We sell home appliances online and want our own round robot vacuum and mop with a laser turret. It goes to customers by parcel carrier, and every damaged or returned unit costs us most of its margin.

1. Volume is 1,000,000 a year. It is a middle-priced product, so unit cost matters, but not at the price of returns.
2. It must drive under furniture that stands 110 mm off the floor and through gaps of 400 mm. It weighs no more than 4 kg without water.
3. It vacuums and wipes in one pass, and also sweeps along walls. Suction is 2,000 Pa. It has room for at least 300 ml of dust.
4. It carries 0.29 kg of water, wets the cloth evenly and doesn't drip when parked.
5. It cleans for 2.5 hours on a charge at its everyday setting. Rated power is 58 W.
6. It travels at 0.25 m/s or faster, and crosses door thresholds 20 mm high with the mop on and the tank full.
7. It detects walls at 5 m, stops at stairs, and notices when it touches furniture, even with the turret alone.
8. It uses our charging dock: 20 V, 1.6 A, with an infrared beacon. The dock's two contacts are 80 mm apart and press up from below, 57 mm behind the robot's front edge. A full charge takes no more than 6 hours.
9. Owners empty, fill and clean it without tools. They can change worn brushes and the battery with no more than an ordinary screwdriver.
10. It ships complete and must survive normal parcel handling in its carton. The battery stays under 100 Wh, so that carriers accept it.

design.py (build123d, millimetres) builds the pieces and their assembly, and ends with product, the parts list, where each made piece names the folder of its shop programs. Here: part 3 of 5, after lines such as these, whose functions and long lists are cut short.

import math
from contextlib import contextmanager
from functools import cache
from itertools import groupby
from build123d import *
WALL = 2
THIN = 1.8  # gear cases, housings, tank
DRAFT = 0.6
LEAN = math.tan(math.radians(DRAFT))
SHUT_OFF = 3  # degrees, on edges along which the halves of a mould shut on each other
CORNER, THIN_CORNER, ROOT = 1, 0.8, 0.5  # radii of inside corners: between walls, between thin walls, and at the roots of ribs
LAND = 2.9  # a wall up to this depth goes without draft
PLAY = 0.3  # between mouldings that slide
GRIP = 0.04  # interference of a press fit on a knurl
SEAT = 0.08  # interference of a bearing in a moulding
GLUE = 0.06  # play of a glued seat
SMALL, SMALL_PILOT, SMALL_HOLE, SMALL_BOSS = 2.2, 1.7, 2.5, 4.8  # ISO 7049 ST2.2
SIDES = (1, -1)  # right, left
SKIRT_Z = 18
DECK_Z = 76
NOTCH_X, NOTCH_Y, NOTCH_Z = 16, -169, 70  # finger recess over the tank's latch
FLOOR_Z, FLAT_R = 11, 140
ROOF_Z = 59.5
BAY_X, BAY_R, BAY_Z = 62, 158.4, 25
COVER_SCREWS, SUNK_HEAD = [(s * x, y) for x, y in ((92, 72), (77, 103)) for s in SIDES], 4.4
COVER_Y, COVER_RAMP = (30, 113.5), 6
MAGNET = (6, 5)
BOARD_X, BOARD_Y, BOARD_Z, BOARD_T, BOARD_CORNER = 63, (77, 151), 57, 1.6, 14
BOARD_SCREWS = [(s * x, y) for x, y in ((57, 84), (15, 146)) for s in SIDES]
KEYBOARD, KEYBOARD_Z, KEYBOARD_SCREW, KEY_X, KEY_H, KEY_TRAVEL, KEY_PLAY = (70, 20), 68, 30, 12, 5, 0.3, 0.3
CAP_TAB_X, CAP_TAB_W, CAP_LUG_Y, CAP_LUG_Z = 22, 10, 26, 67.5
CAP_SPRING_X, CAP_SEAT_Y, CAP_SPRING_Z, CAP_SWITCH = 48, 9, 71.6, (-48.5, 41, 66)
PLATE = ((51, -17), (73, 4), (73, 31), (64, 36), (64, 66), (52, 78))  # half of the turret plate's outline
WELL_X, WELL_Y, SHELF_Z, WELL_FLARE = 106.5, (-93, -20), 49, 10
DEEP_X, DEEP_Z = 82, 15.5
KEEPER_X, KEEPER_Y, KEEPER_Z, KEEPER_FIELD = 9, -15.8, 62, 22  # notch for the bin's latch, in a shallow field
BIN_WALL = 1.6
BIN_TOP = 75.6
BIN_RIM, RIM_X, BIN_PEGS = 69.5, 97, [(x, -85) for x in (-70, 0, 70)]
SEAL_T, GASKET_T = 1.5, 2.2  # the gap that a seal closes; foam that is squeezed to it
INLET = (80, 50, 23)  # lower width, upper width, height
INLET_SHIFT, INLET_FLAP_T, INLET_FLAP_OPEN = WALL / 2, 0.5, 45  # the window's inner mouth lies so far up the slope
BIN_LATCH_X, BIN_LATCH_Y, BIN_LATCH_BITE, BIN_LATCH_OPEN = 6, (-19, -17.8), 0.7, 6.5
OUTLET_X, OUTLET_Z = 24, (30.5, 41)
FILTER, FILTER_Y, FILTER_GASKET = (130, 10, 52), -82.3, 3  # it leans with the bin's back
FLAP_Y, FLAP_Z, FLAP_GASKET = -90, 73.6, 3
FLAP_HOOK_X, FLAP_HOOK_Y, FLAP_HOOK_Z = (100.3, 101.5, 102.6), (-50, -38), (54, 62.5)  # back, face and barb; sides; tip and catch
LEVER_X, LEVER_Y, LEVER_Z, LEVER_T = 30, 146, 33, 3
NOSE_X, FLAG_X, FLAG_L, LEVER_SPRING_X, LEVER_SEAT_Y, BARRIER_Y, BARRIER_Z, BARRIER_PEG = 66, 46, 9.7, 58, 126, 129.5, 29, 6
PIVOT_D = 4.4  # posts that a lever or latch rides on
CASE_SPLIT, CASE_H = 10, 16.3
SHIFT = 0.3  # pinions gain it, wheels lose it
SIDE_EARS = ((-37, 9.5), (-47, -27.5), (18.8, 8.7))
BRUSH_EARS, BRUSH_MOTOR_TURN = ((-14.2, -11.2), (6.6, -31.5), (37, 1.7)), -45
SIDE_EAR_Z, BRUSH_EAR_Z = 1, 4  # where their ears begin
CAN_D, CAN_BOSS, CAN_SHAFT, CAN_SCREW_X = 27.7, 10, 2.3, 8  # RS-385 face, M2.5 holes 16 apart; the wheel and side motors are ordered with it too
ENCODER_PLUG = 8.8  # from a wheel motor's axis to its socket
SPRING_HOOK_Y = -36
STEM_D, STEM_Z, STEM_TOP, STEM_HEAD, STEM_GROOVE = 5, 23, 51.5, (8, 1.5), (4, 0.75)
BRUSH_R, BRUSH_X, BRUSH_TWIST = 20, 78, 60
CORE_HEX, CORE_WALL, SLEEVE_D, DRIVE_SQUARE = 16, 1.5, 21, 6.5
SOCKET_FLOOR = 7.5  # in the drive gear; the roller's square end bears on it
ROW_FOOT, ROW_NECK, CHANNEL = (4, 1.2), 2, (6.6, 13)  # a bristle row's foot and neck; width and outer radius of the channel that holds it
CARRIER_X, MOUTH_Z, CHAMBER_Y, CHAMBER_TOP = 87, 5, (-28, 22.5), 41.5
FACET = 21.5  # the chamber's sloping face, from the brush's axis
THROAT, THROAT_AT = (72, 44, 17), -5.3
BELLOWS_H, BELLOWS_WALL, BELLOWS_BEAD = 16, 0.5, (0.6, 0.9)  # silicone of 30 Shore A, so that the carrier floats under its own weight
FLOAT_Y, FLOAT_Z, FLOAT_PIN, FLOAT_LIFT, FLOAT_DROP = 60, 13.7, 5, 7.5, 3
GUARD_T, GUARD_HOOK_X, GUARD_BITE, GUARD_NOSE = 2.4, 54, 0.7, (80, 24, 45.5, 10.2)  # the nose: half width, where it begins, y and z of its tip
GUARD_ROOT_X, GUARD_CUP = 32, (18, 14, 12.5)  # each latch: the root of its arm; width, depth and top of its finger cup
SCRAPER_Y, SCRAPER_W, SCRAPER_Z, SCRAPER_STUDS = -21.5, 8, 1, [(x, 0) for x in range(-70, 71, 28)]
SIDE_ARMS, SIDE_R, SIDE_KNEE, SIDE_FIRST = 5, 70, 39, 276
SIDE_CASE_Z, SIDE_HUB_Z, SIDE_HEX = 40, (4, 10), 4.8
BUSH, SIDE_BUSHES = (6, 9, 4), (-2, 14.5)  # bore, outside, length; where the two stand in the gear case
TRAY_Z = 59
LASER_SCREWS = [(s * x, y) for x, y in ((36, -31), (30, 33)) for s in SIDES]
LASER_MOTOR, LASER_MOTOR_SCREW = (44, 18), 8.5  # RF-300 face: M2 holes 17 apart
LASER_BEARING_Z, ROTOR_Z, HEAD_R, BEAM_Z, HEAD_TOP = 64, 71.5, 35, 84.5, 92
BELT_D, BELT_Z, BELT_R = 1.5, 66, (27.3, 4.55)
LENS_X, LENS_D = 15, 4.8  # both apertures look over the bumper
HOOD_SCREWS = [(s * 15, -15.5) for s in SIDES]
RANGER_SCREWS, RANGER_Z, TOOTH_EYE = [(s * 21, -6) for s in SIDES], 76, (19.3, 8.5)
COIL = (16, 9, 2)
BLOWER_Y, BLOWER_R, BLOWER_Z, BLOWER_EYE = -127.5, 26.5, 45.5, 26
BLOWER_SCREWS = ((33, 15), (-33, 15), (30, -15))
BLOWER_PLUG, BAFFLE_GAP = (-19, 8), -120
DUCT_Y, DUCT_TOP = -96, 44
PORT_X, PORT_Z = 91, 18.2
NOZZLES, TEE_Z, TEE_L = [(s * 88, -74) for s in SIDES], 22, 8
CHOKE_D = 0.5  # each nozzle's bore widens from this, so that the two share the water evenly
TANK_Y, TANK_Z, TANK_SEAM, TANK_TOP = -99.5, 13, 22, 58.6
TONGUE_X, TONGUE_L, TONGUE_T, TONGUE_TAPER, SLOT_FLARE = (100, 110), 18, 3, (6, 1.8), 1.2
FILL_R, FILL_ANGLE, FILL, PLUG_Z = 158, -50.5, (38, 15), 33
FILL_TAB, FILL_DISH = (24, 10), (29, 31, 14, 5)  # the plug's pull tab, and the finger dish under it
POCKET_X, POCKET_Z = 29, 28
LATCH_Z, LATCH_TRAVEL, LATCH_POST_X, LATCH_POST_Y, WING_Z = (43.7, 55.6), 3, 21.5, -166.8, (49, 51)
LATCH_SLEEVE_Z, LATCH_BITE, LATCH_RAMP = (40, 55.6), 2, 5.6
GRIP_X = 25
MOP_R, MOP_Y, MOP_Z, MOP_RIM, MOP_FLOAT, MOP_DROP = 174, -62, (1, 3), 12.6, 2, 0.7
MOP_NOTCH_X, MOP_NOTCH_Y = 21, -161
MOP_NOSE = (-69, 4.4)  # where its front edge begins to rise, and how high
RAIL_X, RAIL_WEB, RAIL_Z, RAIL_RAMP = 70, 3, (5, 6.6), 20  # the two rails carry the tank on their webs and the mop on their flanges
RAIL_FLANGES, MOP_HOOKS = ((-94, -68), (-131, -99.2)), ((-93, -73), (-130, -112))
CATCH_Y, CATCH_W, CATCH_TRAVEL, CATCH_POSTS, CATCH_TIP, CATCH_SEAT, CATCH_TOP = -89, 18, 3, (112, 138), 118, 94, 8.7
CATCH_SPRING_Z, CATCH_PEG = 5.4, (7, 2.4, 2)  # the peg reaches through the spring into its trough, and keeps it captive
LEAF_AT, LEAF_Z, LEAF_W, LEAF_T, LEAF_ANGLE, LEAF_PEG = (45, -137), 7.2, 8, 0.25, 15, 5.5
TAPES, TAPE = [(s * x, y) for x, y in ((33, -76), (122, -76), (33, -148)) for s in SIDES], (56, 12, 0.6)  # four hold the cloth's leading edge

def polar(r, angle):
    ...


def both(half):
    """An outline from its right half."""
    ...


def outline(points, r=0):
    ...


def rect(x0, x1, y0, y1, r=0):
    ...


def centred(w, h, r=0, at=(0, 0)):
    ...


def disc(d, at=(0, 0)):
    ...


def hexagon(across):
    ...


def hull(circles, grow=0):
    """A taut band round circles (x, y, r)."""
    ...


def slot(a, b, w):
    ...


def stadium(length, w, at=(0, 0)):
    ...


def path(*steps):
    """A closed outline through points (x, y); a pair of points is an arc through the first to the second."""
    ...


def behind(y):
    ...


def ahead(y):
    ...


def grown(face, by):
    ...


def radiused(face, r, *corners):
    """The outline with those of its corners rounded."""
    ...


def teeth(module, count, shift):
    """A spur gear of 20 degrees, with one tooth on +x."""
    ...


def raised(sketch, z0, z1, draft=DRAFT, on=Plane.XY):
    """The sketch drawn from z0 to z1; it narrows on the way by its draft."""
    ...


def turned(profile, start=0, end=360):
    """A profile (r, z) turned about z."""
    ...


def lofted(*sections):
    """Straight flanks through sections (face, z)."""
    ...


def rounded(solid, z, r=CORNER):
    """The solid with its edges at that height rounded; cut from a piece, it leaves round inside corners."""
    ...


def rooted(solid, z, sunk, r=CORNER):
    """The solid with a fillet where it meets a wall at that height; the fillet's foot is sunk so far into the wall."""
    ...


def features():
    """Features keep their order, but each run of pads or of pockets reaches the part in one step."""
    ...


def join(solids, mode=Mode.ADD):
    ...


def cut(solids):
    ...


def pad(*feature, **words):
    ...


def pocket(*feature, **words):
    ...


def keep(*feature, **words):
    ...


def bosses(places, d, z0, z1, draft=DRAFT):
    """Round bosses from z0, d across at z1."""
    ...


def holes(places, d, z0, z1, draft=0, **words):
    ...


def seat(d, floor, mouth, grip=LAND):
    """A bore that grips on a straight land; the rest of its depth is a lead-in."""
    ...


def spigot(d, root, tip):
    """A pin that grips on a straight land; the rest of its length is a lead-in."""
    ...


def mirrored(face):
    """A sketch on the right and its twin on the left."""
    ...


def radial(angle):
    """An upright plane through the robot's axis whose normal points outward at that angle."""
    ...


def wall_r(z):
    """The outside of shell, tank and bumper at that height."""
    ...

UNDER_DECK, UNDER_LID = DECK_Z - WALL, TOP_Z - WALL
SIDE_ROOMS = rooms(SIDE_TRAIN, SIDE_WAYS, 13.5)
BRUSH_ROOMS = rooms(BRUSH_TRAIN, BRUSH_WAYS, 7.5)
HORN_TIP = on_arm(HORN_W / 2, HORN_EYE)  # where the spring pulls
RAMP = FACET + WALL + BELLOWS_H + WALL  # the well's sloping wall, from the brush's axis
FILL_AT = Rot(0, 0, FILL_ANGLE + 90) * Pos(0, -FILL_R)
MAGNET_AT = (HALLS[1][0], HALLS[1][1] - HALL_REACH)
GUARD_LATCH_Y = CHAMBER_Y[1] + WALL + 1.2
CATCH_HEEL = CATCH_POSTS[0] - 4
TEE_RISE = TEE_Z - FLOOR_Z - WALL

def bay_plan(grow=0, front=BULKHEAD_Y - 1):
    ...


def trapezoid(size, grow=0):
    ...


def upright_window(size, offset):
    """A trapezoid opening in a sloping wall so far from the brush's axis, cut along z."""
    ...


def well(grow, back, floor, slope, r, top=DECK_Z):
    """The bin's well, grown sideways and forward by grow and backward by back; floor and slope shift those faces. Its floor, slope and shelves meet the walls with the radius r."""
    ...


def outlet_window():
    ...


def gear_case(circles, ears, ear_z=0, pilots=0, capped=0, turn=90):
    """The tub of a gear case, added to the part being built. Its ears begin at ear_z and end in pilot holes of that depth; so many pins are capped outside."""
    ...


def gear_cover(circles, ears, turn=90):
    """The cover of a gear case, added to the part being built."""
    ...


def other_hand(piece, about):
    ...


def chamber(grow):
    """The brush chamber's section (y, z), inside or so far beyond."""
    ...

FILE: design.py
def make_brush_carrier():
    motor = BRUSH_ROOMS[0][0], BRUSH_R - BRUSH_ROOMS[0][1]
    ears, sag = [(x, BRUSH_R - y) for x, y in BRUSH_EARS], (FLOAT_Y - COVER_Y[0] + 1) * math.tan(math.radians(FLOAT_DROP))
    foot = [(CHAMBER_Y[1], MOUTH_Z), (COVER_Y[0] - 4, MOUTH_Z), (COVER_Y[0] - 1, FLOOR_Z + sag), (FLOAT_Y - 1, FLOOR_Z + 0.02), (FLOAT_Y + 2.6, FLOOR_Z + 1.5), (FLOAT_Y + 2.6, FLOAT_Z + 3)]
    with BuildPart() as carrier, features():
        join(raised(chamber(WALL), -CARRIER_X, CARRIER_X, 0, Plane.YZ))
        for side, back in ((1, [(CHAMBER_Y[1], 28)]), (-1, [(motor[0] + 13, motor[1] - 13), (motor[0], motor[1] - 8), (motor[0] - 16, motor[1] + 3), (ears[1][0] + 3, ears[1][1] + 3), (ears[1][0] - 3, ears[1][1] + 3), (-2, CHAMBER_TOP), (10, 30)])):
            join(raised(outline(foot + back), side * (CARRIER_X - 5), side * CARRIER_X, 0, Plane.YZ) & raised(rect(side * (CARRIER_X - 4.2), side * 100, -40, 80), MOUTH_Z, 60))
            pad(disc(FLOAT_PIN, (FLOAT_Y, FLOAT_Z)), side * CARRIER_X, side * (CARRIER_X + 6.2), on=Plane.YZ)
        pad(rect(-CARRIER_X, CARRIER_X, CHAMBER_Y[0] - WALL - 1, CHAMBER_Y[1] + WALL + 1), MOUTH_Z, MOUTH_Z + WALL)  # ledge for the guard's hooks
        cut(raised(chamber(0), -CARRIER_X, CARRIER_X, 0, Plane.YZ) & raised(rect(-CARRIER_X + 3.9, CARRIER_X - 3, -40, 40), MOUTH_Z, 60))
        cut(upright_window(THROAT, FACET + 1))
        holes([(0, BRUSH_R)], 25.2, -CARRIER_X, -CARRIER_X + 5, on=Plane.YZ)
        pocket(drive_slot(), -CARRIER_X, -CARRIER_X + 5, 0, Plane.YZ)
        holes([motor], CAN_D + 0.6, -CARRIER_X, -CARRIER_X + 5, on=Plane.YZ)
        pad([disc(SMALL_BOSS - 0.2, at) for at in ears], -CARRIER_X, -CARRIER_X - BRUSH_EAR_Z, on=Plane.YZ)
        holes(ears, SMALL_PILOT, -CARRIER_X - BRUSH_EAR_Z, -CARRIER_X + 1.8, on=Plane.YZ)
        pocket(cap_outline(0.15), CARRIER_X - 4, CARRIER_X, 0, Plane.YZ)
    return carrier.part


def drive_slot():
    """The roller's square end passes up through this (y, z)."""
    return rect(-DRIVE_SQUARE / 2 - 0.6, DRIVE_SQUARE / 2 + 0.6, MOUTH_Z - 1, BRUSH_R)


def cap_outline(grow):
    """The bearing cap's section (y, z); it slides up into a notch of the carrier."""
    r = 6 + grow
    return path((-r - 0.3, MOUTH_Z), (r + 0.3, MOUTH_Z), (r, BRUSH_R), ((0, BRUSH_R + r), (-r, BRUSH_R)))


def make_brush_case():
    with BuildPart() as case, features():
        gear_case(BRUSH_ROOMS, BRUSH_EARS, BRUSH_EAR_Z, turn=BRUSH_MOTOR_TURN)
        pad(disc(25), 0, -5)
        holes([(0, 0)], 19, -5, -4)
        seat(21 - SEAT, -4, WALL)  # 6801 bearing
    return case.part


def make_brush_case_cover():
    with BuildPart() as cover, features():
        gear_cover(BRUSH_ROOMS, BRUSH_EARS, BRUSH_MOTOR_TURN)
    return cover.part


def make_brush_core():
    with BuildPart() as core:
        pad(hexagon(CORE_HEX) - hexagon(CORE_HEX - 2 * CORE_WALL), -BRUSH_X, BRUSH_X, 0)
    return core.part


def spiral(section):
    return Solid.extrude_linear_with_rotation(section, (0, 0, 0), (0, 0, BRUSH_X), BRUSH_TWIST)


def row_section(grow, tip, flare=0):
    """A bristle row with its foot, along x; it ends at the radius tip."""
    (foot, thick), floor, neck = ROW_FOOT, SLEEVE_D / 2 + 0.1, ROW_NECK / 2 + grow
    half = [(floor - grow, foot / 2 + grow), (floor + thick + grow, foot / 2 + grow), (floor + thick + grow, neck), (CHANNEL[1] + 0.2, neck), (tip, neck + flare)]
    return outline([*half, *[(x, -y) for x, y in reversed(half)]])


def make_brush_sleeve():
    """Half of the roller's length, with three spiral blades and three channels for the bristle rows. The core's hexagon keys it."""
    blade = spiral(outline([(SLEEVE_D / 2 - 0.6, -0.9), (BRUSH_R - 0.3, -0.5), (BRUSH_R - 0.3, 0.5), (SLEEVE_D / 2 - 0.6, 0.9)]))
    channel = spiral((rect(SLEEVE_D / 2 - 0.9, CHANNEL[1], -CHANNEL[0] / 2, CHANNEL[0] / 2) - row_section(0.05, BRUSH_R, 1)).faces()[0])
    with BuildPart() as sleeve:
        pad(disc(SLEEVE_D) - hexagon(CORE_HEX), 0, BRUSH_X, 0)
        with PolarLocations(0, 3):
            add(blade)
        with PolarLocations(0, 3, 60):
            add(channel)
    return sleeve.part


def make_bristle_row():
    with BuildPart() as row:
        add(spiral(row_section(0, BRUSH_R - 0.07, 0.6)))
    return row.part


def brush_end():
    """Flange and spigot of an end plug, added to the part being built; z = 0 is the core's end."""
    pad(disc(2 * CHANNEL[1] + 1), 0, 2, 2)  # shuts sleeves and bristle rows in
    pad(hexagon(CORE_HEX - 2 * CORE_WALL - GLUE), 0, -LAND)
    pad(hexagon(CORE_HEX - 2 * CORE_WALL - GLUE), -LAND, -5, 8)
    pocket(disc(CORE_HEX - 2 * CORE_WALL - 3.4) - disc(6.4), -5, 0, 2)


def make_brush_drive_end():
    mouth, tip = CARRIER_X - BRUSH_X - 4, CARRIER_X - BRUSH_X + SOCKET_FLOOR - 0.2  # of the gear's socket, and on its floor
    with BuildPart() as end:
        brush_end()
        pad(centred(DRIVE_SQUARE + 0.1, DRIVE_SQUARE + 0.1), 2, mouth + 3.5)
        pad(centred(DRIVE_SQUARE - 0.05, DRIVE_SQUARE - 0.05), mouth + 3.5, tip, 7)  # tapered, so that the roller tilts out of its chamber
        holes([(0, 0)], 3.2, -5, tip - 2.5, 1.5)
    return end.part


def make_brush_idle_end():
    with BuildPart() as end:
        brush_end()
        pad(disc(6), 2, CARRIER_X - BRUSH_X - 4.8, 2)
        holes([(0, 0)], 3 - GRIP, -2, CARRIER_X - BRUSH_X)
        holes([(0, 0)], 3.4, -5, -2, 2)
    return end.part


def make_bearing_cap():
    """x is the robot's y, y its z and z its x."""
    with BuildPart() as cap, features():
        pad(cap_outline(0), CARRIER_X - 3.3, CARRIER_X, 0)
        pad(cap_outline(2), CARRIER_X - 4.5, CARRIER_X - 3.3)
        holes([(0, BRUSH_R)], 7 - SEAT, CARRIER_X - 4.5, CARRIER_X - 1.5)  # seat of the 683 bearing
        holes([(0, BRUSH_R)], 5, CARRIER_X - 1.5, CARRIER_X)
        pocket(centred(7, 6, 1, (0, MOUTH_Z + 6)), CARRIER_X - 2.5, CARRIER_X)
    return cap.part


def guard_hooks():
    """Each hook's place, the rear ones first: its x points at the ledge that it catches."""
    return [Pos(s * GUARD_HOOK_X, y) * Rot(0, 0, way) for y, way in ((CHAMBER_Y[0] - WALL - 1, 90), (CHAMBER_Y[1] + WALL + 1, -90)) for s in SIDES]


def make_brush_guard():
    """It is hooked in at the rear. In front, each hook stands on a spring arm with a cup, which a finger draws forward."""
    z0, ledge, (half, heel, tip_y, tip_z), (cup_w, cup_l, cup_top), back = MOUTH_Z - GUARD_T, MOUTH_Z + WALL, GUARD_NOSE, GUARD_CUP, GUARD_LATCH_Y
    hook = outline([(-1.7, z0 + 1.5), (-0.2, z0 + 1.5), (-0.2, ledge), (GUARD_BITE, ledge), (GUARD_BITE, ledge + 0.6), (-0.4, ledge + 2.6), (-1.6, ledge + 2.6)])
    ramp_z = lambda y: z0 + (y - heel) * (tip_z - z0) / (tip_y - heel)
    nose = outline([(heel, z0), (tip_y, z0), (tip_y - 0.1, tip_z + 1.8), (tip_y - 0.9, tip_z + 1.8), (back + 0.1, ramp_z(back) + 2.1), (back, MOUTH_Z), (heel, MOUTH_Z)])
    cup = centred(cup_w, cup_l, 2, (GUARD_HOOK_X, back + cup_l / 2))
    gap = [rect(GUARD_ROOT_X, GUARD_HOOK_X, back - 1.3, back + WALL + 1.3), rect(GUARD_HOOK_X - cup_w / 2 - 1.3, GUARD_HOOK_X + cup_w / 2 + 1.3, back - 1.3, back + cup_l + 3, 1)]
    with BuildPart() as guard:
        pad(rect(-CARRIER_X, CARRIER_X, CHAMBER_Y[0] - 5.5, back + 1.3, 2), z0, MOUTH_Z)
        chamfer(guard.faces().sort_by(Axis.Z)[0].edges(), 1.2)
        with features():
            join(raised(nose, -100, 100, 0, Plane.YZ) & raised(rect(-half, half, 0, 50), z0, cup_top, 0))  # rides up a threshold, and lifts the carrier
            pocket([centred(2 * BRUSH_X + 4, 32, 3), *(f for face in gap for f in mirrored(face))], z0, cup_top, 0)
            holes([(x, SCRAPER_Y + y) for x, y in SCRAPER_STUDS], 2.4, z0, MOUTH_Z)
            pad(mirrored(rect(GUARD_ROOT_X - 6, GUARD_HOOK_X, back, back + WALL)), z0, ledge + 3)
            pad(mirrored((cup - grown(cup, -THIN)).faces()[0]), z0, cup_top)
            join([at * (raised(hook, -7, 7, 0, Plane.XZ) & raised(centred(8, 12), z0, ledge + 3)) for at in guard_hooks()])
            pad([rect(x, x + 1.6, CHAMBER_Y[0] + 1, CHAMBER_Y[0] + 6) for x in (4.1 - CARRIER_X, CARRIER_X - 4.8)], MOUTH_Z, ledge)  # locate it between the carrier's ends
            pocket([at * rect(-0.25, 1.4, -6.3, 6.3) for at in guard_hooks()], ledge, z0, -DRAFT)
            pocket(outline([(heel, z0), (tip_y + 1, ramp_z(tip_y + 1)), (tip_y + 1, z0 - 1), (heel, z0 - 1)]), -100, 100, 0, Plane.YZ)
    return guard.part


def make_scraper():
    """A wedge that trails behind the mouth; its studs are pulled through the guard. z = 0 lies on the guard."""
    half, deep = SCRAPER_W / 2, MOUTH_Z - GUARD_T - SCRAPER_Z
    stud = turned([(0, 0), (1.2, 0), (1.2, GUARD_T), (1.6, GUARD_T), (1.6, GUARD_T + 0.4), (0.7, GUARD_T + 1.8), (0, GUARD_T + 1.8)])
    with BuildPart() as blade:
        pad(outline([(half, 0), (half, -0.5), (1 - half, -deep), (-half, -deep), (-half, 0)]), -BRUSH_X, BRUSH_X, 0, Plane.YZ)
        with Locations(*SCRAPER_STUDS):
            add(stud)
    return blade.part


def make_bellows():
    """z = 0 lies on the carrier's sloping face. Two folds take the float; at each end, flange, neck and bead button into a window."""
    throat = lambda grow, shift: Pos(0, shift * INLET_SHIFT) * trapezoid(THROAT, grow)
    window = lambda grow, shift: Pos(0, shift * INLET_SHIFT) * trapezoid(INLET, grow)
    under, over, (barb, bead) = BELLOWS_H, BELLOWS_H + WALL, BELLOWS_BEAD
    folds = ((1.2, 1.7), (4.4, 7), (7.8, 1.2), (11.2, 7))  # height, and how far the outside stands from the throat
    skin = 2 * BELLOWS_WALL  # across flanks that lie at 60 degrees to the air's way
    outside = [(throat(0, -1), -WALL), (throat(0, 1), 0), *((throat(out, 0), z) for z, out in folds), (window(0, -1), under - 1.2), (window(0, -1), under), (window(0, 1), over)]
    inside = [*((throat(-skin, k), z) for k, z in ((-1, -WALL - 1), (-1, -WALL), (1, 0))), *((throat(out - skin, 0), z) for z, out in folds),
              *((window(-skin, k), z) for k, z in ((-1, under - 1.2), (-1, under), (1, over), (1, over + 1)))]
    with BuildPart() as bellows, features():
        join(lofted(*outside))
        pad(throat(barb, -1), -WALL, -WALL - bead)
        pad(throat(3.4, 0), 0, 1.2)
        pad(window(2.5, -1), under - 1.2, under)
        pad(window(barb, 1), over, over + bead)
        cut(lofted(*inside))
    return bellows.part


def make_inlet_seal():
    with BuildPart() as seal:
        pad(trapezoid(INLET, 5.9) - trapezoid(INLET, 0.8), 0, 0.85)
        join(lofted((trapezoid(INLET, 2.3), 0.85), (trapezoid(INLET, 3.7), SEAL_T + 0.35)) - lofted((trapezoid(INLET, 0.8), 0.85), (trapezoid(INLET, 2.3), SEAL_T + 0.35)))  # lip that the bin lays over
        beads = trapezoid(INLET, 4.9).outer_wire()
        pad([disc(1.8, tuple(beads @ (k / 32))[:2]) for k in range(32)], 0.85, SEAL_T - 0.2)
    return seal.part


# Side brush


def make_side_case():
    with BuildPart() as case, features():
        gear_case(SIDE_ROOMS, SIDE_EARS, SIDE_EAR_Z, capped=2)
        pad(disc(BUSH[1] + 4), 0, SIDE_BUSHES[0] - 1)
        holes([(0, 0)], BUSH[0] + 1, SIDE_BUSHES[0] - 1, 0)
        seat(BUSH[1] - SEAT, SIDE_BUSHES[0], WALL)
    return case.part

def make_side_case_cover():
    end = SIDE_CASE_Z - SIDE_HUB_Z[1] - 2
    with BuildPart() as cover, features():
        gear_cover(SIDE_ROOMS, SIDE_EARS)
        join(rooted(raised(disc(12), CASE_H, end), CASE_H, -0.5))
        holes([(0, 0)], BUSH[0] + 1.4, CASE_H - THIN, end, DRAFT)
        seat(BUSH[1] - SEAT, SIDE_BUSHES[1] + BUSH[2], CASE_H - THIN, 2.5)
    return cover.part


def make_felt_ring():
    with BuildPart() as felt:
        pad(disc(12) - disc(BUSH[0] - 0.7), 0, 2)
    return felt.part


def make_side_hub():
    z0, z1 = SIDE_HUB_Z
    with BuildPart() as hub, features():
        pad(disc(18), z1, z0)
        pad([Rot(0, 0, 36 * k) * rect(8, 11, -1.5, 1.5) for k in range(10)], z0 + 2, z1 - 2)  # teeth that the silicone is moulded round
        pocket(disc(14.6) - disc(9.4), z1, z0 + 3.2)
        pocket(Rot(0, 0, -SIDE_FIRST) * hexagon(SIDE_HEX + 0.1), z1, z0 + 3.2)
        holes([(0, 0)], SMALL_HOLE, z0, z1)
        holes([(0, 0)], 6, z0, z0 + 1.9)
    return hub.part


def make_side_brush():
    z0, z1 = SIDE_HUB_Z
    profile = outline([(11, z1 - 0.5), (SIDE_KNEE - 16, z1 - 1.5), (SIDE_KNEE, 2.6), (SIDE_R - 3, 1.8), (SIDE_R, 0), (SIDE_KNEE - 1, 0.2), (SIDE_KNEE - 17, z0 + 1.6), (11, z0 + 2)])
    arm = raised(profile, -5, 5, 0, Plane.XZ) & raised(outline([(10, -2.6), (SIDE_KNEE, -1.7), (SIDE_R + 1, -1.5), (SIDE_R + 1, 1.5), (SIDE_KNEE, 1.7), (10, 2.6)]), -1, z1, 0)
    with BuildPart() as brush:
        pad(disc(25), z1, z0)
        with PolarLocations(0, SIDE_ARMS):
            add(arm)
        pocket(disc(18), z1, z0)
        cut(make_side_hub())
    return brush.part




def laser_motor_screws():
    return [(LASER_MOTOR[0], LASER_MOTOR[1] + s * LASER_MOTOR_SCREW) for s in SIDES]


def make_laser_base():
    top = TRAY_Z + WALL
    with BuildPart() as base, features():
        pad([hull([(0, 0, 30), (*LASER_MOTOR, 13)]), *(slot((0, 0), at, 8) for at in LASER_SCREWS)], TRAY_Z, top)
        pad(disc(22.6), top, LASER_BEARING_Z, 2)
        spigot(20 - GLUE, LASER_BEARING_Z, LASER_BEARING_Z + 7)  # 6804 bearing, bonded
        holes([(0, 0)], COIL[0] + 0.3, TRAY_Z, LASER_BEARING_Z + 7, DRAFT)
        pad([Rot(0, 0, 24 * k) * centred(1.5, 4.4 if k else 2.2, at=(21, 0)) for k in range(15)], top, top + 6)  # teeth that give the head its angle; the narrow one is its zero
        holes([LASER_MOTOR], 6.1, TRAY_Z, top)
        holes(laser_motor_screws(), 2.2, TRAY_Z, top)
        holes(LASER_SCREWS, SMALL_HOLE, TRAY_Z, top)
    return base.part


def beam_windows():
    return [raised(disc(LENS_D + 0.4, (s * LENS_X, BEAM_Z)), -20, -40, 0, Plane.XZ) for s in SIDES]


def belt_groove(r):
    return Solid.make_torus(r, BELT_D / 2 + 0.02, Plane.XY.offset(BELT_Z))


def make_laser_rotor():
    top, foot = ROTOR_Z + WALL, LASER_BEARING_Z - 0.5
    with BuildPart() as rotor, features():
        join(rounded(raised(disc(2 * HEAD_R), BEAM_Z, ROTOR_Z), ROTOR_Z, CORNER + WALL))
        cut(rounded(raised(disc(2 * HEAD_R - 3.2), BEAM_Z, top), top))
        join(rooted(raised(disc(2 * BELT_R[0] + 0.2), ROTOR_Z, foot), ROTOR_Z, 0.5))  # pulley
        cut([rounded(raised(disc(2 * BELT_R[0] - 4.6), ROTOR_Z, foot, -DRAFT), ROTOR_Z), belt_groove(BELT_R[0])])
        join(rooted(raised(disc(36), ROTOR_Z, foot), ROTOR_Z, 0.5))
        seat(32 + GLUE, LASER_BEARING_Z + 7, foot)  # 6804 bearing, bonded
        holes([(0, 0)], 29, foot, ROTOR_Z)
        holes([(0, 0)], COIL[0] + 0.1, ROTOR_Z, top)
        bosses(HOOD_SCREWS, SMALL_BOSS - 0.2, top, HEAD_TOP - 4, 1)
        bosses(RANGER_SCREWS, SMALL_BOSS, top, RANGER_Z)
        bosses(RANGER_SCREWS, SMALL_BOSS, ROTOR_Z, ROTOR_Z - 1.5)
        holes([TOOTH_EYE], 4.6, ROTOR_Z, top)
        holes(HOOD_SCREWS, SMALL_PILOT + 0.05, HEAD_TOP - 4, HEAD_TOP - 9.5, DRAFT)
        holes(HOOD_SCREWS, SMALL, HEAD_TOP - 4, HEAD_TOP - 4.8, 12)  # lead-in
        holes(HOOD_SCREWS, 2.6, ROTOR_Z, HEAD_TOP - 11, 1)
        holes(RANGER_SCREWS, SMALL_PILOT + 0.05, RANGER_Z, ROTOR_Z - 1.5, DRAFT)
        holes(RANGER_SCREWS, SMALL + 0.4, ROTOR_Z - 1.5, ROTOR_Z - 0.7, 12)
        cut(beam_windows())
    return rotor.part


def make_laser_hood():
    corner = (HEAD_R - 1.7, HEAD_TOP - 1.6)
    section = outline([(0, HEAD_TOP), (HEAD_R - 1, HEAD_TOP), (HEAD_R - 0.1, HEAD_TOP - 1), (HEAD_R, BEAM_Z + 0.8), (HEAD_R - 0.6, BEAM_Z), (HEAD_R - 1.6, BEAM_Z), corner, (0, corner[1])])
    with BuildPart() as hood, features():
        join(turned(radiused(section, THIN_CORNER, corner)))
        pad([disc(7.4, at) for at in HOOD_SCREWS], HEAD_TOP - 1.6, HEAD_TOP - 4)
        holes(HOOD_SCREWS, 4.8, HEAD_TOP, HEAD_TOP - 2.4)
        holes(HOOD_SCREWS, SMALL_HOLE, HEAD_TOP - 4, HEAD_TOP)
        cut(beam_windows())
    return hood.part


def make_laser_pulley():
    with BuildPart() as pulley, features():
        pad(disc(2 * BELT_R[1] + 0.1), BELT_Z - 1.45, BELT_Z + 1.45)
        pad(disc(5), BELT_Z - 1.45, BELT_Z - 4)
        cut(belt_groove(BELT_R[1]))
        holes([(0, 0)], 2 - GRIP, BELT_Z - 4, BELT_Z + 2)
    return pulley.part


def make_belt():
    run = hull([(0, 0, BELT_R[0]), (*LASER_MOTOR, BELT_R[1])]).outer_wire()
    with BuildPart() as belt:
        for edge in run.edges():
            add(Solid.sweep(Face(Wire.make_circle(BELT_D / 2, Plane(edge @ 0, z_dir=edge % 0))), Wire([edge])))
    return belt.part


# Air: bin, duct and seals


def bin_body(inset):
    return well(-0.7 - inset, -SEAL_T - inset, inset, SEAL_T + inset, THIN_CORNER + BIN_WALL - inset, BIN_TOP + bool(inset))


def flap_x():
    """Half of the flap's width, between the bin's side walls."""
    return WELL_X - 0.7 - BIN_WALL - 1.2


def rim_plan(inset):
    """The rim that the flap seals on; the hinge and the hooks lie outside it."""
    return rect(inset - RIM_X, RIM_X - inset, WELL_Y[0] + SEAL_T + 0.1 + inset, WELL_Y[1] - 0.8 - inset)


def hook_window():
    """Where a finger presses the flap's hook in (y, z)."""
    return rect(FLAP_HOOK_Y[0] - 3, FLAP_HOOK_Y[1] + 3, FLAP_HOOK_Z[0] - 2, FLAP_HOOK_Z[1] + 0.1)


def bin_latch():
    """A spring arm on the bin's front wall (y, z). Its nose catches under the turret plate; a finger draws its top back."""
    (back, face), root, edge, under = BIN_LATCH_Y, KEEPER_Z + PLAY, PLATE[0][1], DECK_Z - THIN - PLAY
    nose = [(face, under - 4.4), (edge + BIN_LATCH_BITE, under - 0.8), (edge + BIN_LATCH_BITE, under), (face - 0.05, under)]
    return outline([(WELL_Y[1] - 1.5, root), (face - 0.1, root), *nose, (face - 0.1, UNDER_LID - 0.4), (back + 0.15, UNDER_LID - 0.4), (back, root + BIN_WALL), (WELL_Y[1] - 1.5, root + BIN_WALL)])


def flap_seat():
    """Front and rear wall end lower, under the flap."""
    return raised(rect(-flap_x() - 0.45, flap_x() + 0.45, WELL_Y[0] + SEAL_T, WELL_Y[1] - 0.15), BIN_RIM, BIN_TOP + 1, -SHUT_OFF)


def make_bin():
    floor, half, front, rear = DEEP_Z + BIN_WALL, FILTER[0] / 2, FILTER_Y + FILTER[1] / 2, WELL_Y[0] + SEAL_T
    guide = rect(half - 3, half + 2.2, rear + 1.1, front + 1.8) - rect(0, half + 0.2, rear, front)
    peg = turned([(0, DEEP_Z - 1.9), (1.3, DEEP_Z - 1.9), (2, DEEP_Z - 0.9), (2, DEEP_Z), (0, DEEP_Z)])
    with BuildPart() as box, features():
        join(bin_body(0))
        cut(bin_body(BIN_WALL))
        cut(flap_seat())
        join([rooted(wall, SHELF_Z + 0.7 + BIN_WALL, -0.5, THIN_CORNER) & bin_body(0.3) for wall in raised(mirrored(rect(RIM_X - BIN_WALL - 0.2, RIM_X + 0.2, *WELL_Y)), SHELF_Z, BIN_RIM)])
        pad(mirrored(guide), floor - 0.5, BIN_RIM - 8)
        pad(mirrored(rect(flap_x() + 0.5, flap_x() + 2.3, FLAP_Y - 2.3, FLAP_Y + 2)), BIN_TOP, FLAP_Z - 2.2)  # hinge ears
        pad(mirrored(rect(59, 61, WELL_Y[1] - 1.5, WELL_Y[1] - 0.2)), BIN_RIM, BIN_RIM - 7)  # these ribs and the pegs hold it against its gasket
        join([Pos(*at) * peg for at in BIN_PEGS])
        join(raised(bin_latch(), -10, 10, 0, Plane.YZ) & raised(rect(-BIN_LATCH_X, BIN_LATCH_X, -30, 0), KEEPER_Z, UNDER_LID))
        cut(upright_window(INLET, RAMP + SEAL_T + 0.8))
        pocket(outlet_window(), -WELL_Y[0] - 4.5, -WELL_Y[0], 0, Plane.XZ)
        cut([raised(f, s * (RIM_X + 1), s * WELL_X, 0, Plane.YZ) for f in (hook_window(), disc(2.2, (FLAP_Y, FLAP_Z))) for s in SIDES])
    return box.part


def across_hooks(section):
    """A section (x, z) on both sides of the flap, as wide as its hooks; they taper toward their tips."""
    return [raised(face, 0, 100, 0, Plane.XZ) & raised(rect(-200, 200, *FLAP_HOOK_Y), BIN_TOP, FLAP_HOOK_Z[0], SHUT_OFF) for face in mirrored(section)]


def flap_windows():
    """The steel that forms the top of each barb comes down through these."""
    (_, face, barb), catch = FLAP_HOOK_X, FLAP_HOOK_Z[1]
    return across_hooks(outline([(face, catch), (barb, catch), (flap_x() + 1, BIN_TOP), (face - (BIN_TOP - catch) * LEAN, BIN_TOP)]))


def make_bin_flap():
    (back, face, barb), (tip, catch), front, bead = FLAP_HOOK_X, FLAP_HOOK_Z, FILTER_Y + FILTER[1] / 2 - FILTER[2] * LEAN, BIN_RIM + 2
    grips = mirrored(rect(14, 40, -62, -44, 4))
    hook = outline([(back - 0.2, FLAP_Z), (back, tip), (face - 0.1, tip), (barb, catch - 3), (barb, catch), (barb, FLAP_Z)])
    stay = outline([(front - 0.05, FLAP_Z), (front + 0.05, bead - 5), (front + 0.6, bead - 7), (front + 1.7, bead - 7), (front + 1.8, FLAP_Z)])
    with BuildPart() as flap, features():
        pad(rect(-flap_x(), flap_x(), FLAP_Y, WELL_Y[1] - 0.5), FLAP_Z, BIN_TOP)
        pad(disc(2 * (FLAP_Z - bead), (FLAP_Y, FLAP_Z)), -flap_x(), flap_x(), 0, Plane.YZ)
        pad((rim_plan(0) & ahead(FLAP_Y)) - rim_plan(BIN_WALL), FLAP_Z, bead)  # with the knuckle, it squeezes the gasket by a third
        join([rooted(raised(grown(f, BIN_WALL), BIN_TOP, BIN_TOP - 10), FLAP_Z, 0.5, THIN_CORNER) for f in grips])
        cut([rounded(cup, BIN_TOP - 10 + BIN_WALL, THIN_CORNER) for cup in raised(grips, BIN_TOP, BIN_TOP - 10 + BIN_WALL)])
        ribs = [raised(centred(FILTER[0] - 8, 1.4, at=(0, FILTER_Y)), FLAP_Z, DEEP_Z + BIN_WALL + FILTER[2] + PLAY),  # holds the filter down
                raised(stay, 4.5 - RIM_X, RIM_X - 4.5, 0, Plane.YZ),  # and back against its gasket
                raised(centred(2 * RIM_X - 9, BIN_WALL, at=(0, WELL_Y[1] - 8)), FLAP_Z, bead - 6)]  # stiffens the front edge
        join([rooted(rib, FLAP_Z, 0.5, ROOT) for rib in ribs])
        join(across_hooks(hook))
        cut(flap_windows())
        cut([raised(disc(2 + GLUE, (FLAP_Y, FLAP_Z)), s * (flap_x() - 5.6), s * WELL_X, 0, Plane.YZ) for s in SIDES])
    return flap.part


def make_inlet_flap():
    """It lies on the inside of the bin's inlet, fast along its top edge; the air lifts it."""
    with BuildPart() as flap:
        pad(Pos(0, 2) * trapezoid(INLET, 3.2), 0, INLET_FLAP_T)
    return flap.part


def make_flap_gasket():
    with BuildPart() as gasket:
        pad(rim_plan(0) - rim_plan(FLAP_GASKET + 0.2), 0, FLAP_GASKET, 0)
    return gasket.part


def make_filter_gasket():
    with BuildPart() as gasket:
        pad(centred(FILTER[0] - 0.6, FILTER[2] - 0.6) - centred(FILTER[0] - 9, FILTER[2] - 9), 0, FILTER_GASKET, 0)
    return gasket.part


def make_air_gasket():
    with BuildPart() as gasket:
        pad(centred(2 * OUTLET_X + 9, 16.5, 3) - centred(2 * OUTLET_X + 2, 10.5, 2), 0, GASKET_T)
    return gasket.part


def make_intake_duct():
    floor, r = BAY_Z + WALL, BLOWER_R + 0.5
    plan = lambda inset, front: path((r - inset, front), (-r + inset, front), (-r + inset, BLOWER_Y), ((0, BLOWER_Y - r + inset), (r - inset, BLOWER_Y)))
    with BuildPart() as duct, features():
        pad(plan(0, DUCT_Y), floor, DUCT_TOP)
        cut(rounded(raised(plan(WALL, DUCT_Y + 2), floor, DUCT_TOP - WALL), DUCT_TOP - WALL))
        pad(disc(BLOWER_EYE + 2, (0, BLOWER_Y)), DUCT_TOP, DUCT_TOP + 1)  # centres the foam seat
        holes([(0, BLOWER_Y)], BLOWER_EYE - 0.4, DUCT_TOP - WALL, DUCT_TOP + 1)
    return duct.part


def make_blower_seat():
    with BuildPart() as seat:
        pad(disc(2 * BLOWER_R - 3) - disc(BLOWER_EYE + 2.2), 0, GASKET_T)
    return seat.part


# Water: tank, latch and fittings


def tank_plan(inset=0):
    return disc(2 * (wall_r(TANK_SEAM) - inset)) & behind(TANK_Y - inset)


def latch_pocket(grow):
    """The dry pocket that the latch slides in."""
    flare = outline(both([(POCKET_X - 4 + grow, POCKET_Z - grow), (POCKET_X + grow, TANK_TOP + 1)]))
    ring = disc(2 * (wall_r(TANK_TOP) - THIN + 0.6 * grow)) - disc(2 * (BAY_R + 2.6 - 0.6 * grow))
    hollow = (raised(flare, 100, 200, 0, Plane.XZ) & raised(ring & rect(-40, 40, -200, 0), TANK_TOP + 1, POCKET_Z - 3)).solid()
    return rounded(hollow, POCKET_Z - grow, THIN_CORNER + 0.6 * grow)


def make_tank_top():
    posts = [(s * LATCH_POST_X, LATCH_POST_Y) for s in SIDES]
    fill = lambda grow: FILL_AT * stadium(FILL[0] + grow, FILL[1] + grow)
    dish = lambda grow: raised(FILL_AT * slot((-FILL_DISH[0], 0), (-FILL_DISH[1], 0), FILL_DISH[2] + 2 * grow), TANK_TOP, TANK_TOP - FILL_DISH[3] - grow)
    (x0, x1), (run, taper), tip = TONGUE_X, TONGUE_TAPER, TANK_Y + TONGUE_L
    tongue = outline([(x0, TANK_Y - 1), (x1, TANK_Y - 1), (x1, tip - run), (x1 - taper, tip), (x0 + taper, tip), (x0, tip - run)])
    lead_in = outline([(tip - run, TANK_SEAM + TONGUE_T), (tip, TANK_SEAM + TONGUE_T - taper), (tip, TANK_SEAM + TONGUE_T)])
    with BuildPart() as tank:
        pad(tank_plan(), TANK_SEAM, TANK_TOP)
        fillet(tank.faces().sort_by(Axis.Z)[-1].edges(), 1.2)
        with features():
            room = raised(tank_plan(THIN), TANK_SEAM, TANK_TOP - THIN) - raised(bay_plan(0.6 + THIN, 0), TANK_TOP, BAY_Z - 0.7 - THIN + 0.3)
            cut(rounded(room.solid(), TANK_TOP - THIN, THIN_CORNER) - latch_pocket(THIN) - raised(fill(8), TANK_TOP, TANK_TOP - 3.2) - dish(THIN))
            cut(rounded(raised(bay_plan(0.6, 0), TANK_TOP, BAY_Z - 0.7), BAY_Z - 0.7, THIN_CORNER))
            cut(latch_pocket(0))
            pocket(outline(both([(NOTCH_X, LATCH_Z[0] - LATCH_TRAVEL - 0.2), (NOTCH_X + 0.3, TANK_TOP + 8)]), 4), 170, 180, 0, Plane.XZ)
            bosses(posts, PIVOT_D, POCKET_Z - 1, LATCH_SLEEVE_Z[1])
            holes(posts, SMALL_PILOT, LATCH_SLEEVE_Z[1], LATCH_SLEEVE_Z[1] - 8)
            pocket([fill(4.4), FILL_AT * slot((0, 0), (-FILL_TAB[0], 0), FILL_TAB[1] + 0.4)], TANK_TOP, TANK_TOP - 1.4)
            cut(dish(0))
            pocket(fill(0), TANK_TOP - 1.4, TANK_TOP - 3.2)
            pad(mirrored(tongue), TANK_SEAM, TANK_SEAM + TONGUE_T)
            pocket(lead_in, -150, 150, 0, Plane.YZ)
            holes([(-FILL_R / 2, -120)], 1.2, TANK_TOP - THIN, TANK_TOP)  # air vent
    return tank.part


def make_tank_tray():
    r, knee = wall_r(TANK_SEAM), SKIRT_Z
    with BuildPart() as tray, features():
        join(turned([(0, TANK_Z), (r - 5, TANK_Z), (r - 0.1, knee), (r, TANK_SEAM), (0, TANK_SEAM)], 180, 360))
        keep(behind(TANK_Y), TANK_SEAM, TANK_Z)
        pad(rect(-GRIP_X, GRIP_X, -180, -160) & disc(2 * r - 0.24), knee, knee - 2)  # pull tab
        room = turned([(0, TANK_Z + THIN), (r - 5.8, TANK_Z + THIN), (r - THIN - 0.1, knee + 0.8), (r - THIN, TANK_SEAM), (0, TANK_SEAM)], 180, 360) & raised(behind(TANK_Y - THIN), TANK_SEAM, TANK_Z)
        cut(rounded(room.solid(), TANK_Z + THIN, THIN_CORNER))
        lip = [(r - THIN - 1.3, knee - 1.2), (r - 1, knee), (r - 1, TANK_SEAM), (r - THIN - 0.1, TANK_SEAM), (r - THIN - 0.15, TANK_SEAM + 1.5), (r - THIN - 1.2, TANK_SEAM + 1.5)]
        join([turned(lip, start, start + 40) for start in (218, 282)])  # lips that locate the weld
        holes([(PORT_X, PORT_Z)], 5.6, -TANK_Y - 1, -TANK_Y + 3, on=Plane.XZ)
    return tray.part


def make_tank_latch():
    (z0, z1), (foot, top), middle = LATCH_Z, LATCH_SLEEVE_Z, WING_Z[1]
    back, catch, posts = NOTCH_Y + THIN + PLAY, ROOF_Z - PLAY, [(s * LATCH_POST_X, LATCH_POST_Y) for s in SIDES]
    barb = outline([(back, middle), (back + LATCH_RAMP, middle), (back + LATCH_RAMP - 0.1, catch - 0.1), (back + 0.6, catch + LATCH_BITE), (back + 0.11, catch + LATCH_BITE)])
    with BuildPart() as latch, features():
        face = outline(both([(NOTCH_X - 0.6, z0), (NOTCH_X - 0.4, z1)]), 3)
        join(raised(face, 160, 180, 0, Plane.XZ) & raised(disc(2 * wall_r(z1)) & behind(back + 2.6), z1, z0))
        # barb and guide sleeves
        join(raised(barb, -20, 20, 0, Plane.YZ) & raised(rect(-12, 12, -180, -150), middle, catch + LATCH_BITE))
        for end, web in ((foot, z0 + 2), (top, z1 - 1)):
            pad([disc(8, at) for at in posts], middle, end)
            pad(mirrored(rect(NOTCH_X - 2, LATCH_POST_X, LATCH_POST_Y - 1.2, LATCH_POST_Y + 1.2)), middle, web)
        pocket(rect(-NOTCH_X + 3.5, NOTCH_X - 3.5, -172, back + 0.6), z0, z1 - WALL)
        pocket(rect(-10.2, 10.2, back + 2.2, back + LATCH_RAMP - 1.6), z0, catch - 1.2)
        holes(posts, PIVOT_D + 0.65, foot, top, DRAFT)
    return latch.part


def make_fill_plug():
    ledge = TANK_TOP - 1.4
    with BuildPart() as plug:
        pad(stadium(FILL[0] - 0.2, FILL[1] - 0.2), ledge, PLUG_Z)
        fillet(plug.faces().sort_by(Axis.Z)[0].edges(), 3)
        pad(stadium(FILL[0] + 0.5, FILL[1] + 0.5), ledge, ledge - 2.2)  # the opening squeezes its wall by an eighth
        join(lofted(*((stadium(FILL[0] + grow, FILL[1] + grow), ledge - deep) for grow, deep in ((0.4, 1.8), (1, 2.5), (-0.4, 4.5)))))  # bead that snaps under it
        pad([stadium(FILL[0] + 4, FILL[1] + 4), slot((0, 0), (-FILL_TAB[0], 0), FILL_TAB[1])], ledge, TANK_TOP)
        pocket(stadium(FILL[0] - 3.6, FILL[1] - 3.6), TANK_TOP, PLUG_Z + 2.4)
    return plug.part


def fitting_nose(seat_d, *nose):
    """Half section (r, z) of a fitting from its flange on; z = 0 is the flange's face."""
    return [(3.5, -1.5), (3.5, 0), (seat_d / 2, 0), (seat_d / 2, 2.2), *nose]


def hose_barb(bore):
    """Half section (r, z) of a barb for silicone hose of 2 mm bore."""
    return [(bore / 2, -6), (1.3, -6), (1.55, -1.5)]


DRIP_NOSE = fitting_nose(4.5 - GLUE, (1.8, 2.2), (1.7, 3.4), (1.4, 4), (0.46, 4))


def make_spigot():
    """Its shank seals in the tank's valve before its tip parts the valve's lips."""
    with BuildPart() as fitting:
        add(turned([*hose_barb(0.8), *fitting_nose(5 - GLUE, (2.05, 2.2), (2, 7.5), (1.5, 9.5), (1.45, 11.5), (0.5, 11.5))]))
    return fitting.part


def make_drip_nozzle():
    with BuildPart() as fitting:
        add(turned([*hose_barb(CHOKE_D), *DRIP_NOSE]))
    return fitting.part


def tee_choke():
    """The bore from the tee's run to its tip."""
    return raised(disc(CHOKE_D), 0, TEE_RISE + 4, -DRAFT, Plane.XZ)


def make_tee_nozzle():
    """It drips, and passes water on to the other nozzle. The run lies along x, and the nozzle points to -y."""
    run = [(0, -TEE_L), (1.35, -TEE_L), (1.55, 4.5 - TEE_L), (2, 4.5 - TEE_L), (2, TEE_L - 4.5), (1.55, TEE_L - 4.5), (1.35, TEE_L), (0, TEE_L)]
    with BuildPart() as fitting, features():
        join(Rot(90, 0, 0) * Pos(0, 0, TEE_RISE) * turned([(0, -TEE_RISE), (1.6, -TEE_RISE), (1.6, -1.5), *DRIP_NOSE[:-1], (0, 4)]))
        join(Rot(0, 90, 0) * turned(run))
        holes([(0, 0)], 0.9, -TEE_L, TEE_L, on=Plane.YZ)
        cut(tee_choke())
    return fitting.part


# Mop


def mop_plan(inset=0):
    notch = outline(both([(MOP_NOTCH_X + 4 + inset, -180), (MOP_NOTCH_X - 5 + inset, MOP_NOTCH_Y + inset)]))
    plan = ((disc(2 * (MOP_R - inset)) & behind(MOP_Y - inset)) - notch).faces()[0]
    return plan.fillet_2d(4, plan.vertices())


def mop_windows():
    """The steel that forms the underside of each rail hook comes up through these."""
    top, between_legs = RAIL_Z[1] + MOP_DROP, rect(-RAIL_X - 4.3, RAIL_X + 4.3, -200, 0)
    windows = raised([f for y0, y1 in MOP_HOOKS for f in mirrored(rect(RAIL_X + 0.3, RAIL_X + 5, y0 - 0.05, y1 + 0.05))], top, MOP_Z[0], -SHUT_OFF)
    return [window & raised(between_legs, top, MOP_Z[0], -DRAFT) for window in windows]


def make_mop_plate():
    z0, z1 = MOP_Z
    posts, leaves = [(s * x, CATCH_Y) for x in CATCH_POSTS for s in SIDES], [(s * LEAF_AT[0], LEAF_AT[1]) for s in SIDES]
    (heel, rise), tail = MOP_NOSE, RAIL_FLANGES[1][0]
    nose = outline([(heel - 1, z1 - 0.5), (heel - 1, z1), (MOP_Y - 1.2, rise + 1.7), (MOP_Y, rise + 1.7), (MOP_Y, z1 - 0.5)])
    with BuildPart() as plate:
        pad(mop_plan(), z0, MOP_RIM + 2.8)
        fillet(plate.faces().sort_by(Axis.Z)[0].edges(), 1.5)
        with features():
            cut(rounded(raised(mop_plan(THIN), MOP_RIM + 2.8, z1), z1, THIN_CORNER))
            pocket(behind(TANK_Y + 2), MOP_RIM + 3, MOP_RIM, 0)  # low under the tank
            pocket(rect(-150, 150, -200, MOP_NOTCH_Y + 4) & disc(2 * MOP_R - 4.2), MOP_RIM + 3, TANK_Z - MOP_FLOAT - 0.3)
            pocket(rect(-150, 150, MOP_Y - 6, 0), MOP_RIM + 3, z1 + 1.5)  # and where it passes under the chassis
            join(raised(nose, -200, 200, 0, Plane.YZ) & raised(mop_plan(0.1), z0, MOP_RIM, 0))  # its front edge rides up a threshold
            pocket(outline([(heel, z0), (MOP_Y + 1, z0), (MOP_Y + 1, rise), (MOP_Y, rise)]), -200, 200, 0, Plane.YZ)
            pocket(mirrored(rect(RAIL_X - RAIL_WEB - 1, RAIL_X + 5, heel - 1.2, 0)), z0, MOP_RIM, 0)
            pocket(mirrored(centred(30, CATCH_W + 2 * PLAY + 0.2, at=(150, CATCH_Y))), MOP_RIM + 3, z1)
            # rail hooks, catch posts and spring seats
            pad([f for span in MOP_HOOKS for f in mirrored(rect(RAIL_X + 0.4, RAIL_X + 6.3, *span))], z1, RAIL_Z[1] + MOP_DROP + 1.5)
            cut(mop_windows())
            pad(mirrored(rect(RAIL_X - RAIL_WEB, RAIL_X + 6, tail - WALL - 0.4, tail - 0.4)), z1, RAIL_Z[1] + 1)
            pad(disc(MAGNET[0] + 3, MAGNET_AT), z1, z1 + MAGNET[1])
            cut(Pos(*MAGNET_AT) * turned([(0, z1), (MAGNET[0] / 2 + GLUE / 2, z1), (MAGNET[0] / 2 + GLUE, z1 + MAGNET[1]), (0, z1 + MAGNET[1])]))
            bosses(posts, PIVOT_D, z1, CATCH_TOP)
            pad(mirrored(rect(CATCH_SEAT - 1.6, CATCH_SEAT + 8, CATCH_Y - 4, CATCH_Y + 4) - rect(CATCH_SEAT, 200, CATCH_Y - 2.4, CATCH_Y + 2.4)), z1, z1 + 5)
            bosses(leaves, SMALL_BOSS + 1, z1, LEAF_Z)
            bosses([(x, y - LEAF_PEG) for x, y in leaves], 3.6, z1, LEAF_Z)
            bosses([(x, y - LEAF_PEG) for x, y in leaves], 1.8, LEAF_Z, LEAF_Z + 1.2)
            holes(posts, SMALL_PILOT, CATCH_TOP, z0 + 1)
            holes(leaves, SMALL_PILOT, LEAF_Z, z0 + 1)
            holes(NOZZLES, 7, z0, z1)
            pocket([centred(TAPE[0] + 0.4, TAPE[1] + 0.4, 2, at) for at in TAPES], z0, z0 + TAPE[2])
    return plate.part


def make_right_catch():
    z0, top, bar = MOP_Z[1] + 0.1, CATCH_TOP - 0.1, 3.5
    ways = [((x, CATCH_Y), (x + CATCH_TRAVEL, CATCH_Y)) for x in CATCH_POSTS]
    tooth = outline([(CATCH_TIP, CATCH_Y - bar), (CATCH_TIP + 4.4, CATCH_Y - bar), (CATCH_TIP + 4.4, CATCH_Y - 1.5), (CATCH_TIP + 1.6, CATCH_Y + 8.3), (CATCH_TIP, CATCH_Y + 8.3)])
    middle = math.degrees(math.asin(CATCH_Y / MOP_R))
    dots = [radial(middle + 0.85 * column).location * Pos(0, 9 + 2.4 * row) * turned([(0, MOP_R), (0.7, MOP_R), (0.45, MOP_R + 0.35), (0, MOP_R + 0.35)])
            for column in (-1, 0, 1) for row in (-1, 0, 1)]
    with BuildPart() as catch, features():
        join(raised((disc(2 * MOP_R + 0.4) - disc(2 * MOP_R - 4.4)) & rect(100, 200, CATCH_Y - 15, CATCH_Y + 15), z0, MOP_RIM + 2)
            & raised(outline([(CATCH_Y - CATCH_W / 2, z0), (CATCH_Y + CATCH_W / 2, z0), (CATCH_Y + CATCH_W / 2 - 0.2, MOP_RIM + 1.4), (CATCH_Y - CATCH_W / 2 + 0.2, MOP_RIM + 1.4)], 2), 100, 200, 0, Plane.YZ))
        join(dots)  # grip
        pad(rect(CATCH_TIP, 200, CATCH_Y - bar, CATCH_Y + bar) & disc(2 * MOP_R - 2), z0, z0 + WALL)
        pad(tooth, z0, top + 0.2)  # its lead-in rises at 16 degrees
        pad([rect(CATCH_HEEL, CATCH_TIP + 1, CATCH_Y - 3.7, CATCH_Y + 3.7), slot(*ways[1], 7.6)], z0, top)
        pad(centred(*CATCH_PEG[1:], at=(CATCH_Y, CATCH_SPRING_Z)), CATCH_HEEL + 0.5, CATCH_HEEL - CATCH_PEG[0], 0, Plane.YZ)
        pocket([slot(*way, PIVOT_D + 0.3) for way in ways], top + 0.2, z0)
    return catch.part


def make_left_catch():
    return other_hand(make_right_catch(), Plane.YZ)

def leaf_run():
    """The length of the mop spring's sloping part, up to the tank."""
    return (TANK_Z - LEAF_Z - LEAF_T - 0.07) / math.sin(math.radians(LEAF_ANGLE))


def make_mop_spring():
    """Screwed down at its origin; x runs forward, so that it presses between the plate's hooks."""
    rise = Vector(polar(leaf_run(), LEAF_ANGLE))
    knee = Vector(5, LEAF_T / 2)
    with BuildPart() as leaf:
        with BuildSketch(Plane.XZ):
            with BuildLine():
                FilletPolyline((-LEAF_PEG - 3, LEAF_T / 2), knee, knee + rise, knee + rise + Vector(polar(5, -LEAF_ANGLE)), radius=1.2 + LEAF_T / 2)
            trace(line_width=LEAF_T)
        extrude(amount=LEAF_W / 2, both=True)
        holes([(0, 0)], SMALL_HOLE, 0, LEAF_T)
        holes([(-LEAF_PEG, 0)], 2, 0, LEAF_T)
    return leaf.part


def make_cloth():
    with BuildPart() as cloth:
        pad(mop_plan(2.5) & behind(MOP_NOSE[0]), 0, MOP_Z[0])
    return cloth.part


# Boards and springs


def board_outline():
    y0, y1 = BOARD_Y
    return both([(BOARD_X, y0), (BOARD_X, y1 - BOARD_CORNER), (BOARD_X - BOARD_CORNER, y1)])


def make_main_board():
    with BuildPart() as board:
        pad(outline(board_outline()), 0, BOARD_T)
        holes(BOARD_SCREWS, 2.7, 0, BOARD_T)
    return board.part


def make_button_board():
    with BuildPart() as board:
        pad(centred(*KEYBOARD), 0, BOARD_T)
        holes([(s * KEYBOARD_SCREW, 0) for s in SIDES], 2.7, 0, BOARD_T)
    return board.part


# wire, outside diameter, active coils, free length, fitted length
WHEEL_SPRING = (0.7, 7, 50, 47, round(HORN_TIP.X - 0.3 - SPRING_HOOK_Y, 1))  # fitted from post to horn; its hooks reach on round the post and into the eye
WHEEL_SPRING_TENSION = 2  # newtons, wound into its closed coils
LEVER_SPRING = (0.45, 4.8, 12, 22, LEVER_Y - 2.5 - LEVER_SEAT_Y)
LATCH_SPRING = (0.45, 6.4, 6, 18, LATCH_SLEEVE_Z[0] - POCKET_Z)
CAP_SPRING = (0.4, 4.4, 12, 21.5, CAP_LUG_Y - CAP_SEAT_Y)
CATCH_SPRING = (0.45, 4.4, 11, 18, CATCH_HEEL - CATCH_SEAT)


def coil_spring(wire, outside, coils, free, fitted):
    with BuildPart() as spring:
        pad(disc(outside) - disc(outside - 2 * wire), 0, fitted, 0)
    return spring.part


def make_wheel_spring():
    return coil_spring(*WHEEL_SPRING)


def make_lever_spring():
    return coil_spring(*LEVER_SPRING)


def make_latch_spring():
    return coil_spring(*LATCH_SPRING)


def make_turret_spring():
    return coil_spring(*CAP_SPRING)


def make_catch_spring():
    return coil_spring(*CATCH_SPRING)


# Bought parts


@cache
def screw(d, length, tapping=True, flange=0):
    """A pan head with a cross recess; the shank points to -z."""
    head, tall = (1.9 * d, 0.83 * d) if tapping else (2 * d, 0.82 * d)
    tip = [(0.1 * d, -length), (d / 2, 0.8 * d - length)] if tapping else [(0.38 * d, -length), (d / 2, 0.12 * d - length)]
    with BuildPart() as part:
        add(turned([(0, -length), *tip, (d / 2, 0), (head / 2, 0), (head / 2, 0.55 * tall), (0.32 * head, tall), (0, tall)]))
        if flange:
            pad(disc(flange), 0, 0.6)
        pocket([centred(d, 0.22 * d), centred(0.22 * d, d)], tall, 0.5 * tall)
    return part.part


def sunk_screw(d, length):
    """A countersunk tapping screw; its top lies on z = 0."""
    with BuildPart() as part:
        add(turned([(0, -length), (0.1 * d, -length), (d / 2, 0.8 * d - length), (d / 2, (d - SUNK_HEAD) / 2), (SUNK_HEAD / 2 - 0.3, -0.3), (SUNK_HEAD / 2 - 0.3, 0), (0, 0)]))
        pocket([centred(d, 0.22 * d), centred(0.22 * d, d)], 0, -0.8)
    return part.part


@cache
def dowel(d, length):
    with BuildPart() as pin:
        pad(disc(d), 0, length, 0)
        chamfer(pin.edges().filter_by(GeomType.CIRCLE), 0.1 * d)
    return pin.part


def bearing_rings(bore, outside, width):
    race = bore + 0.32 * (outside - bore)
    with BuildPart() as inner:
        pad(disc(race) - disc(bore), 0, width, 0)
    with BuildPart() as outer:
        pad(disc(outside), 0, width, 0)
        chamfer(outer.edges().filter_by(GeomType.CIRCLE), 0.3)
        holes([(0, 0)], race + 0.4, 0, width)
    return inner.part, outer.part


def make_e_clip():
    with BuildPart() as clip:
        pad(disc(9) - disc(STEM_GROOVE[0]) - outline([(0, -1.7), (5, -2.4), (5, 2.4), (0, 1.7)]), 0, 0.7)
    return clip.part


def can_motor(d, length, shaft_l, encoder=False, socket=False, boss=(CAN_BOSS, 2), shaft_d=CAN_SHAFT, screws=(CAN_SCREW_X, 2.5)):
    """Can and rotor of a brushed motor; its face lies on z = 0 and its shaft points to +z."""
    with BuildPart() as can:
        pad(disc(d), 0, 4 - length, 0)
        fillet(can.faces().sort_by(Axis.Z)[-1].edges(), 0.9)
        pad(disc(d - 1), 4 - length, -length, 0)
        pad(disc(boss[0]), 0, boss[1])
        pad([centred(0.5, 2.6, at=(s * d / 3, 0)) for s in SIDES], -length, -length - 2.5)  # terminals
        if encoder:
            pad(disc(d - 1), -length - 1, -length - 2.2)  # board with two Hall sensors and the plug's socket
            pad([centred(10, 3.4, at=(0, ENCODER_PLUG)), *(Rot(0, 0, a) * centred(1.5, 4, at=(8, 0)) for a in (225, 315))], -length - 2.2, -length - 6, 0)
        if socket:
            pad(centred(8, 4.5), -length, -length - 6, 0)
        holes([(0, 0)], 0.7 * d, -3.5, 2 - length)  # between its magnets
        holes([(0, 0)], shaft_d + 0.04, -length - 3 if encoder else -length + 1, boss[1])
        holes([(s * screws[0], 0) for s in SIDES], screws[1], 0, -3.5)
    with BuildPart() as rotor:
        pad(disc(shaft_d), -length - 5.5 if encoder else -length + 1.2, shaft_l, 0)
        chamfer(rotor.edges().group_by(Axis.Z)[-1], 0.2)
        pad(disc(0.7 * d - 0.6), -4, 3.5 - length, 0)  # armature
        if encoder:
            pad(disc(13), -length - 3, -length - 5.5)  # magnet disc
    return can.part, rotor.part


def pinion(gear, z0, z1):
    with BuildPart() as part:
        pad(teeth(*gear, SHIFT), z0, z1, 0)
        holes([(0, 0)], CAN_SHAFT, z0, z1)
    return part.part


def blower_parts():
    """Scroll with motor and driver, and the impeller; the inlet faces down from z = 0."""
    with BuildPart() as scroll, features():
        pad([disc(2 * BLOWER_R), rect(-33, 0, -BLOWER_R + 2, -6), *(slot((0, 0), at, 6.4) for at in BLOWER_SCREWS)], 0, WALL)
        pad([disc(2 * BLOWER_R), rect(-33, 0, -BLOWER_R + 2, -6)], WALL, 17, 0)
        pad(disc(30), 17, 19)
        pad(outline([polar(17, 120 * k) for k in range(3)], 4), 19, 20.5)  # motor plate and driver
        pad(centred(6, 10, at=BLOWER_PLUG), 17, 21, 0)  # socket
        pocket([disc(2 * BLOWER_R - 3), rect(-43, 0, -BLOWER_R + 3.5, -7.5)], 1.5, 15.5, 0)
        holes([(0, 0)], BLOWER_EYE, 0, 1.5)
        holes([(0, 0)], 3.05, 15, 20)
        holes(BLOWER_SCREWS, SMALL_HOLE, 0, WALL)
    with BuildPart() as impeller, features():
        pad(disc(44), 13.5, 15)
        pad(disc(44) - disc(BLOWER_EYE), 2.2, 3.2)
        pad([Rot(0, 0, 40 * k) * slot((13.8, 0), (18.5, 10), 1) for k in range(9)], 3.2, 13.5, 0)
        pad(disc(12), 9, 13.5, 0)
        pad(disc(3), 15, 19.8, 0)
    return scroll.part, impeller.part
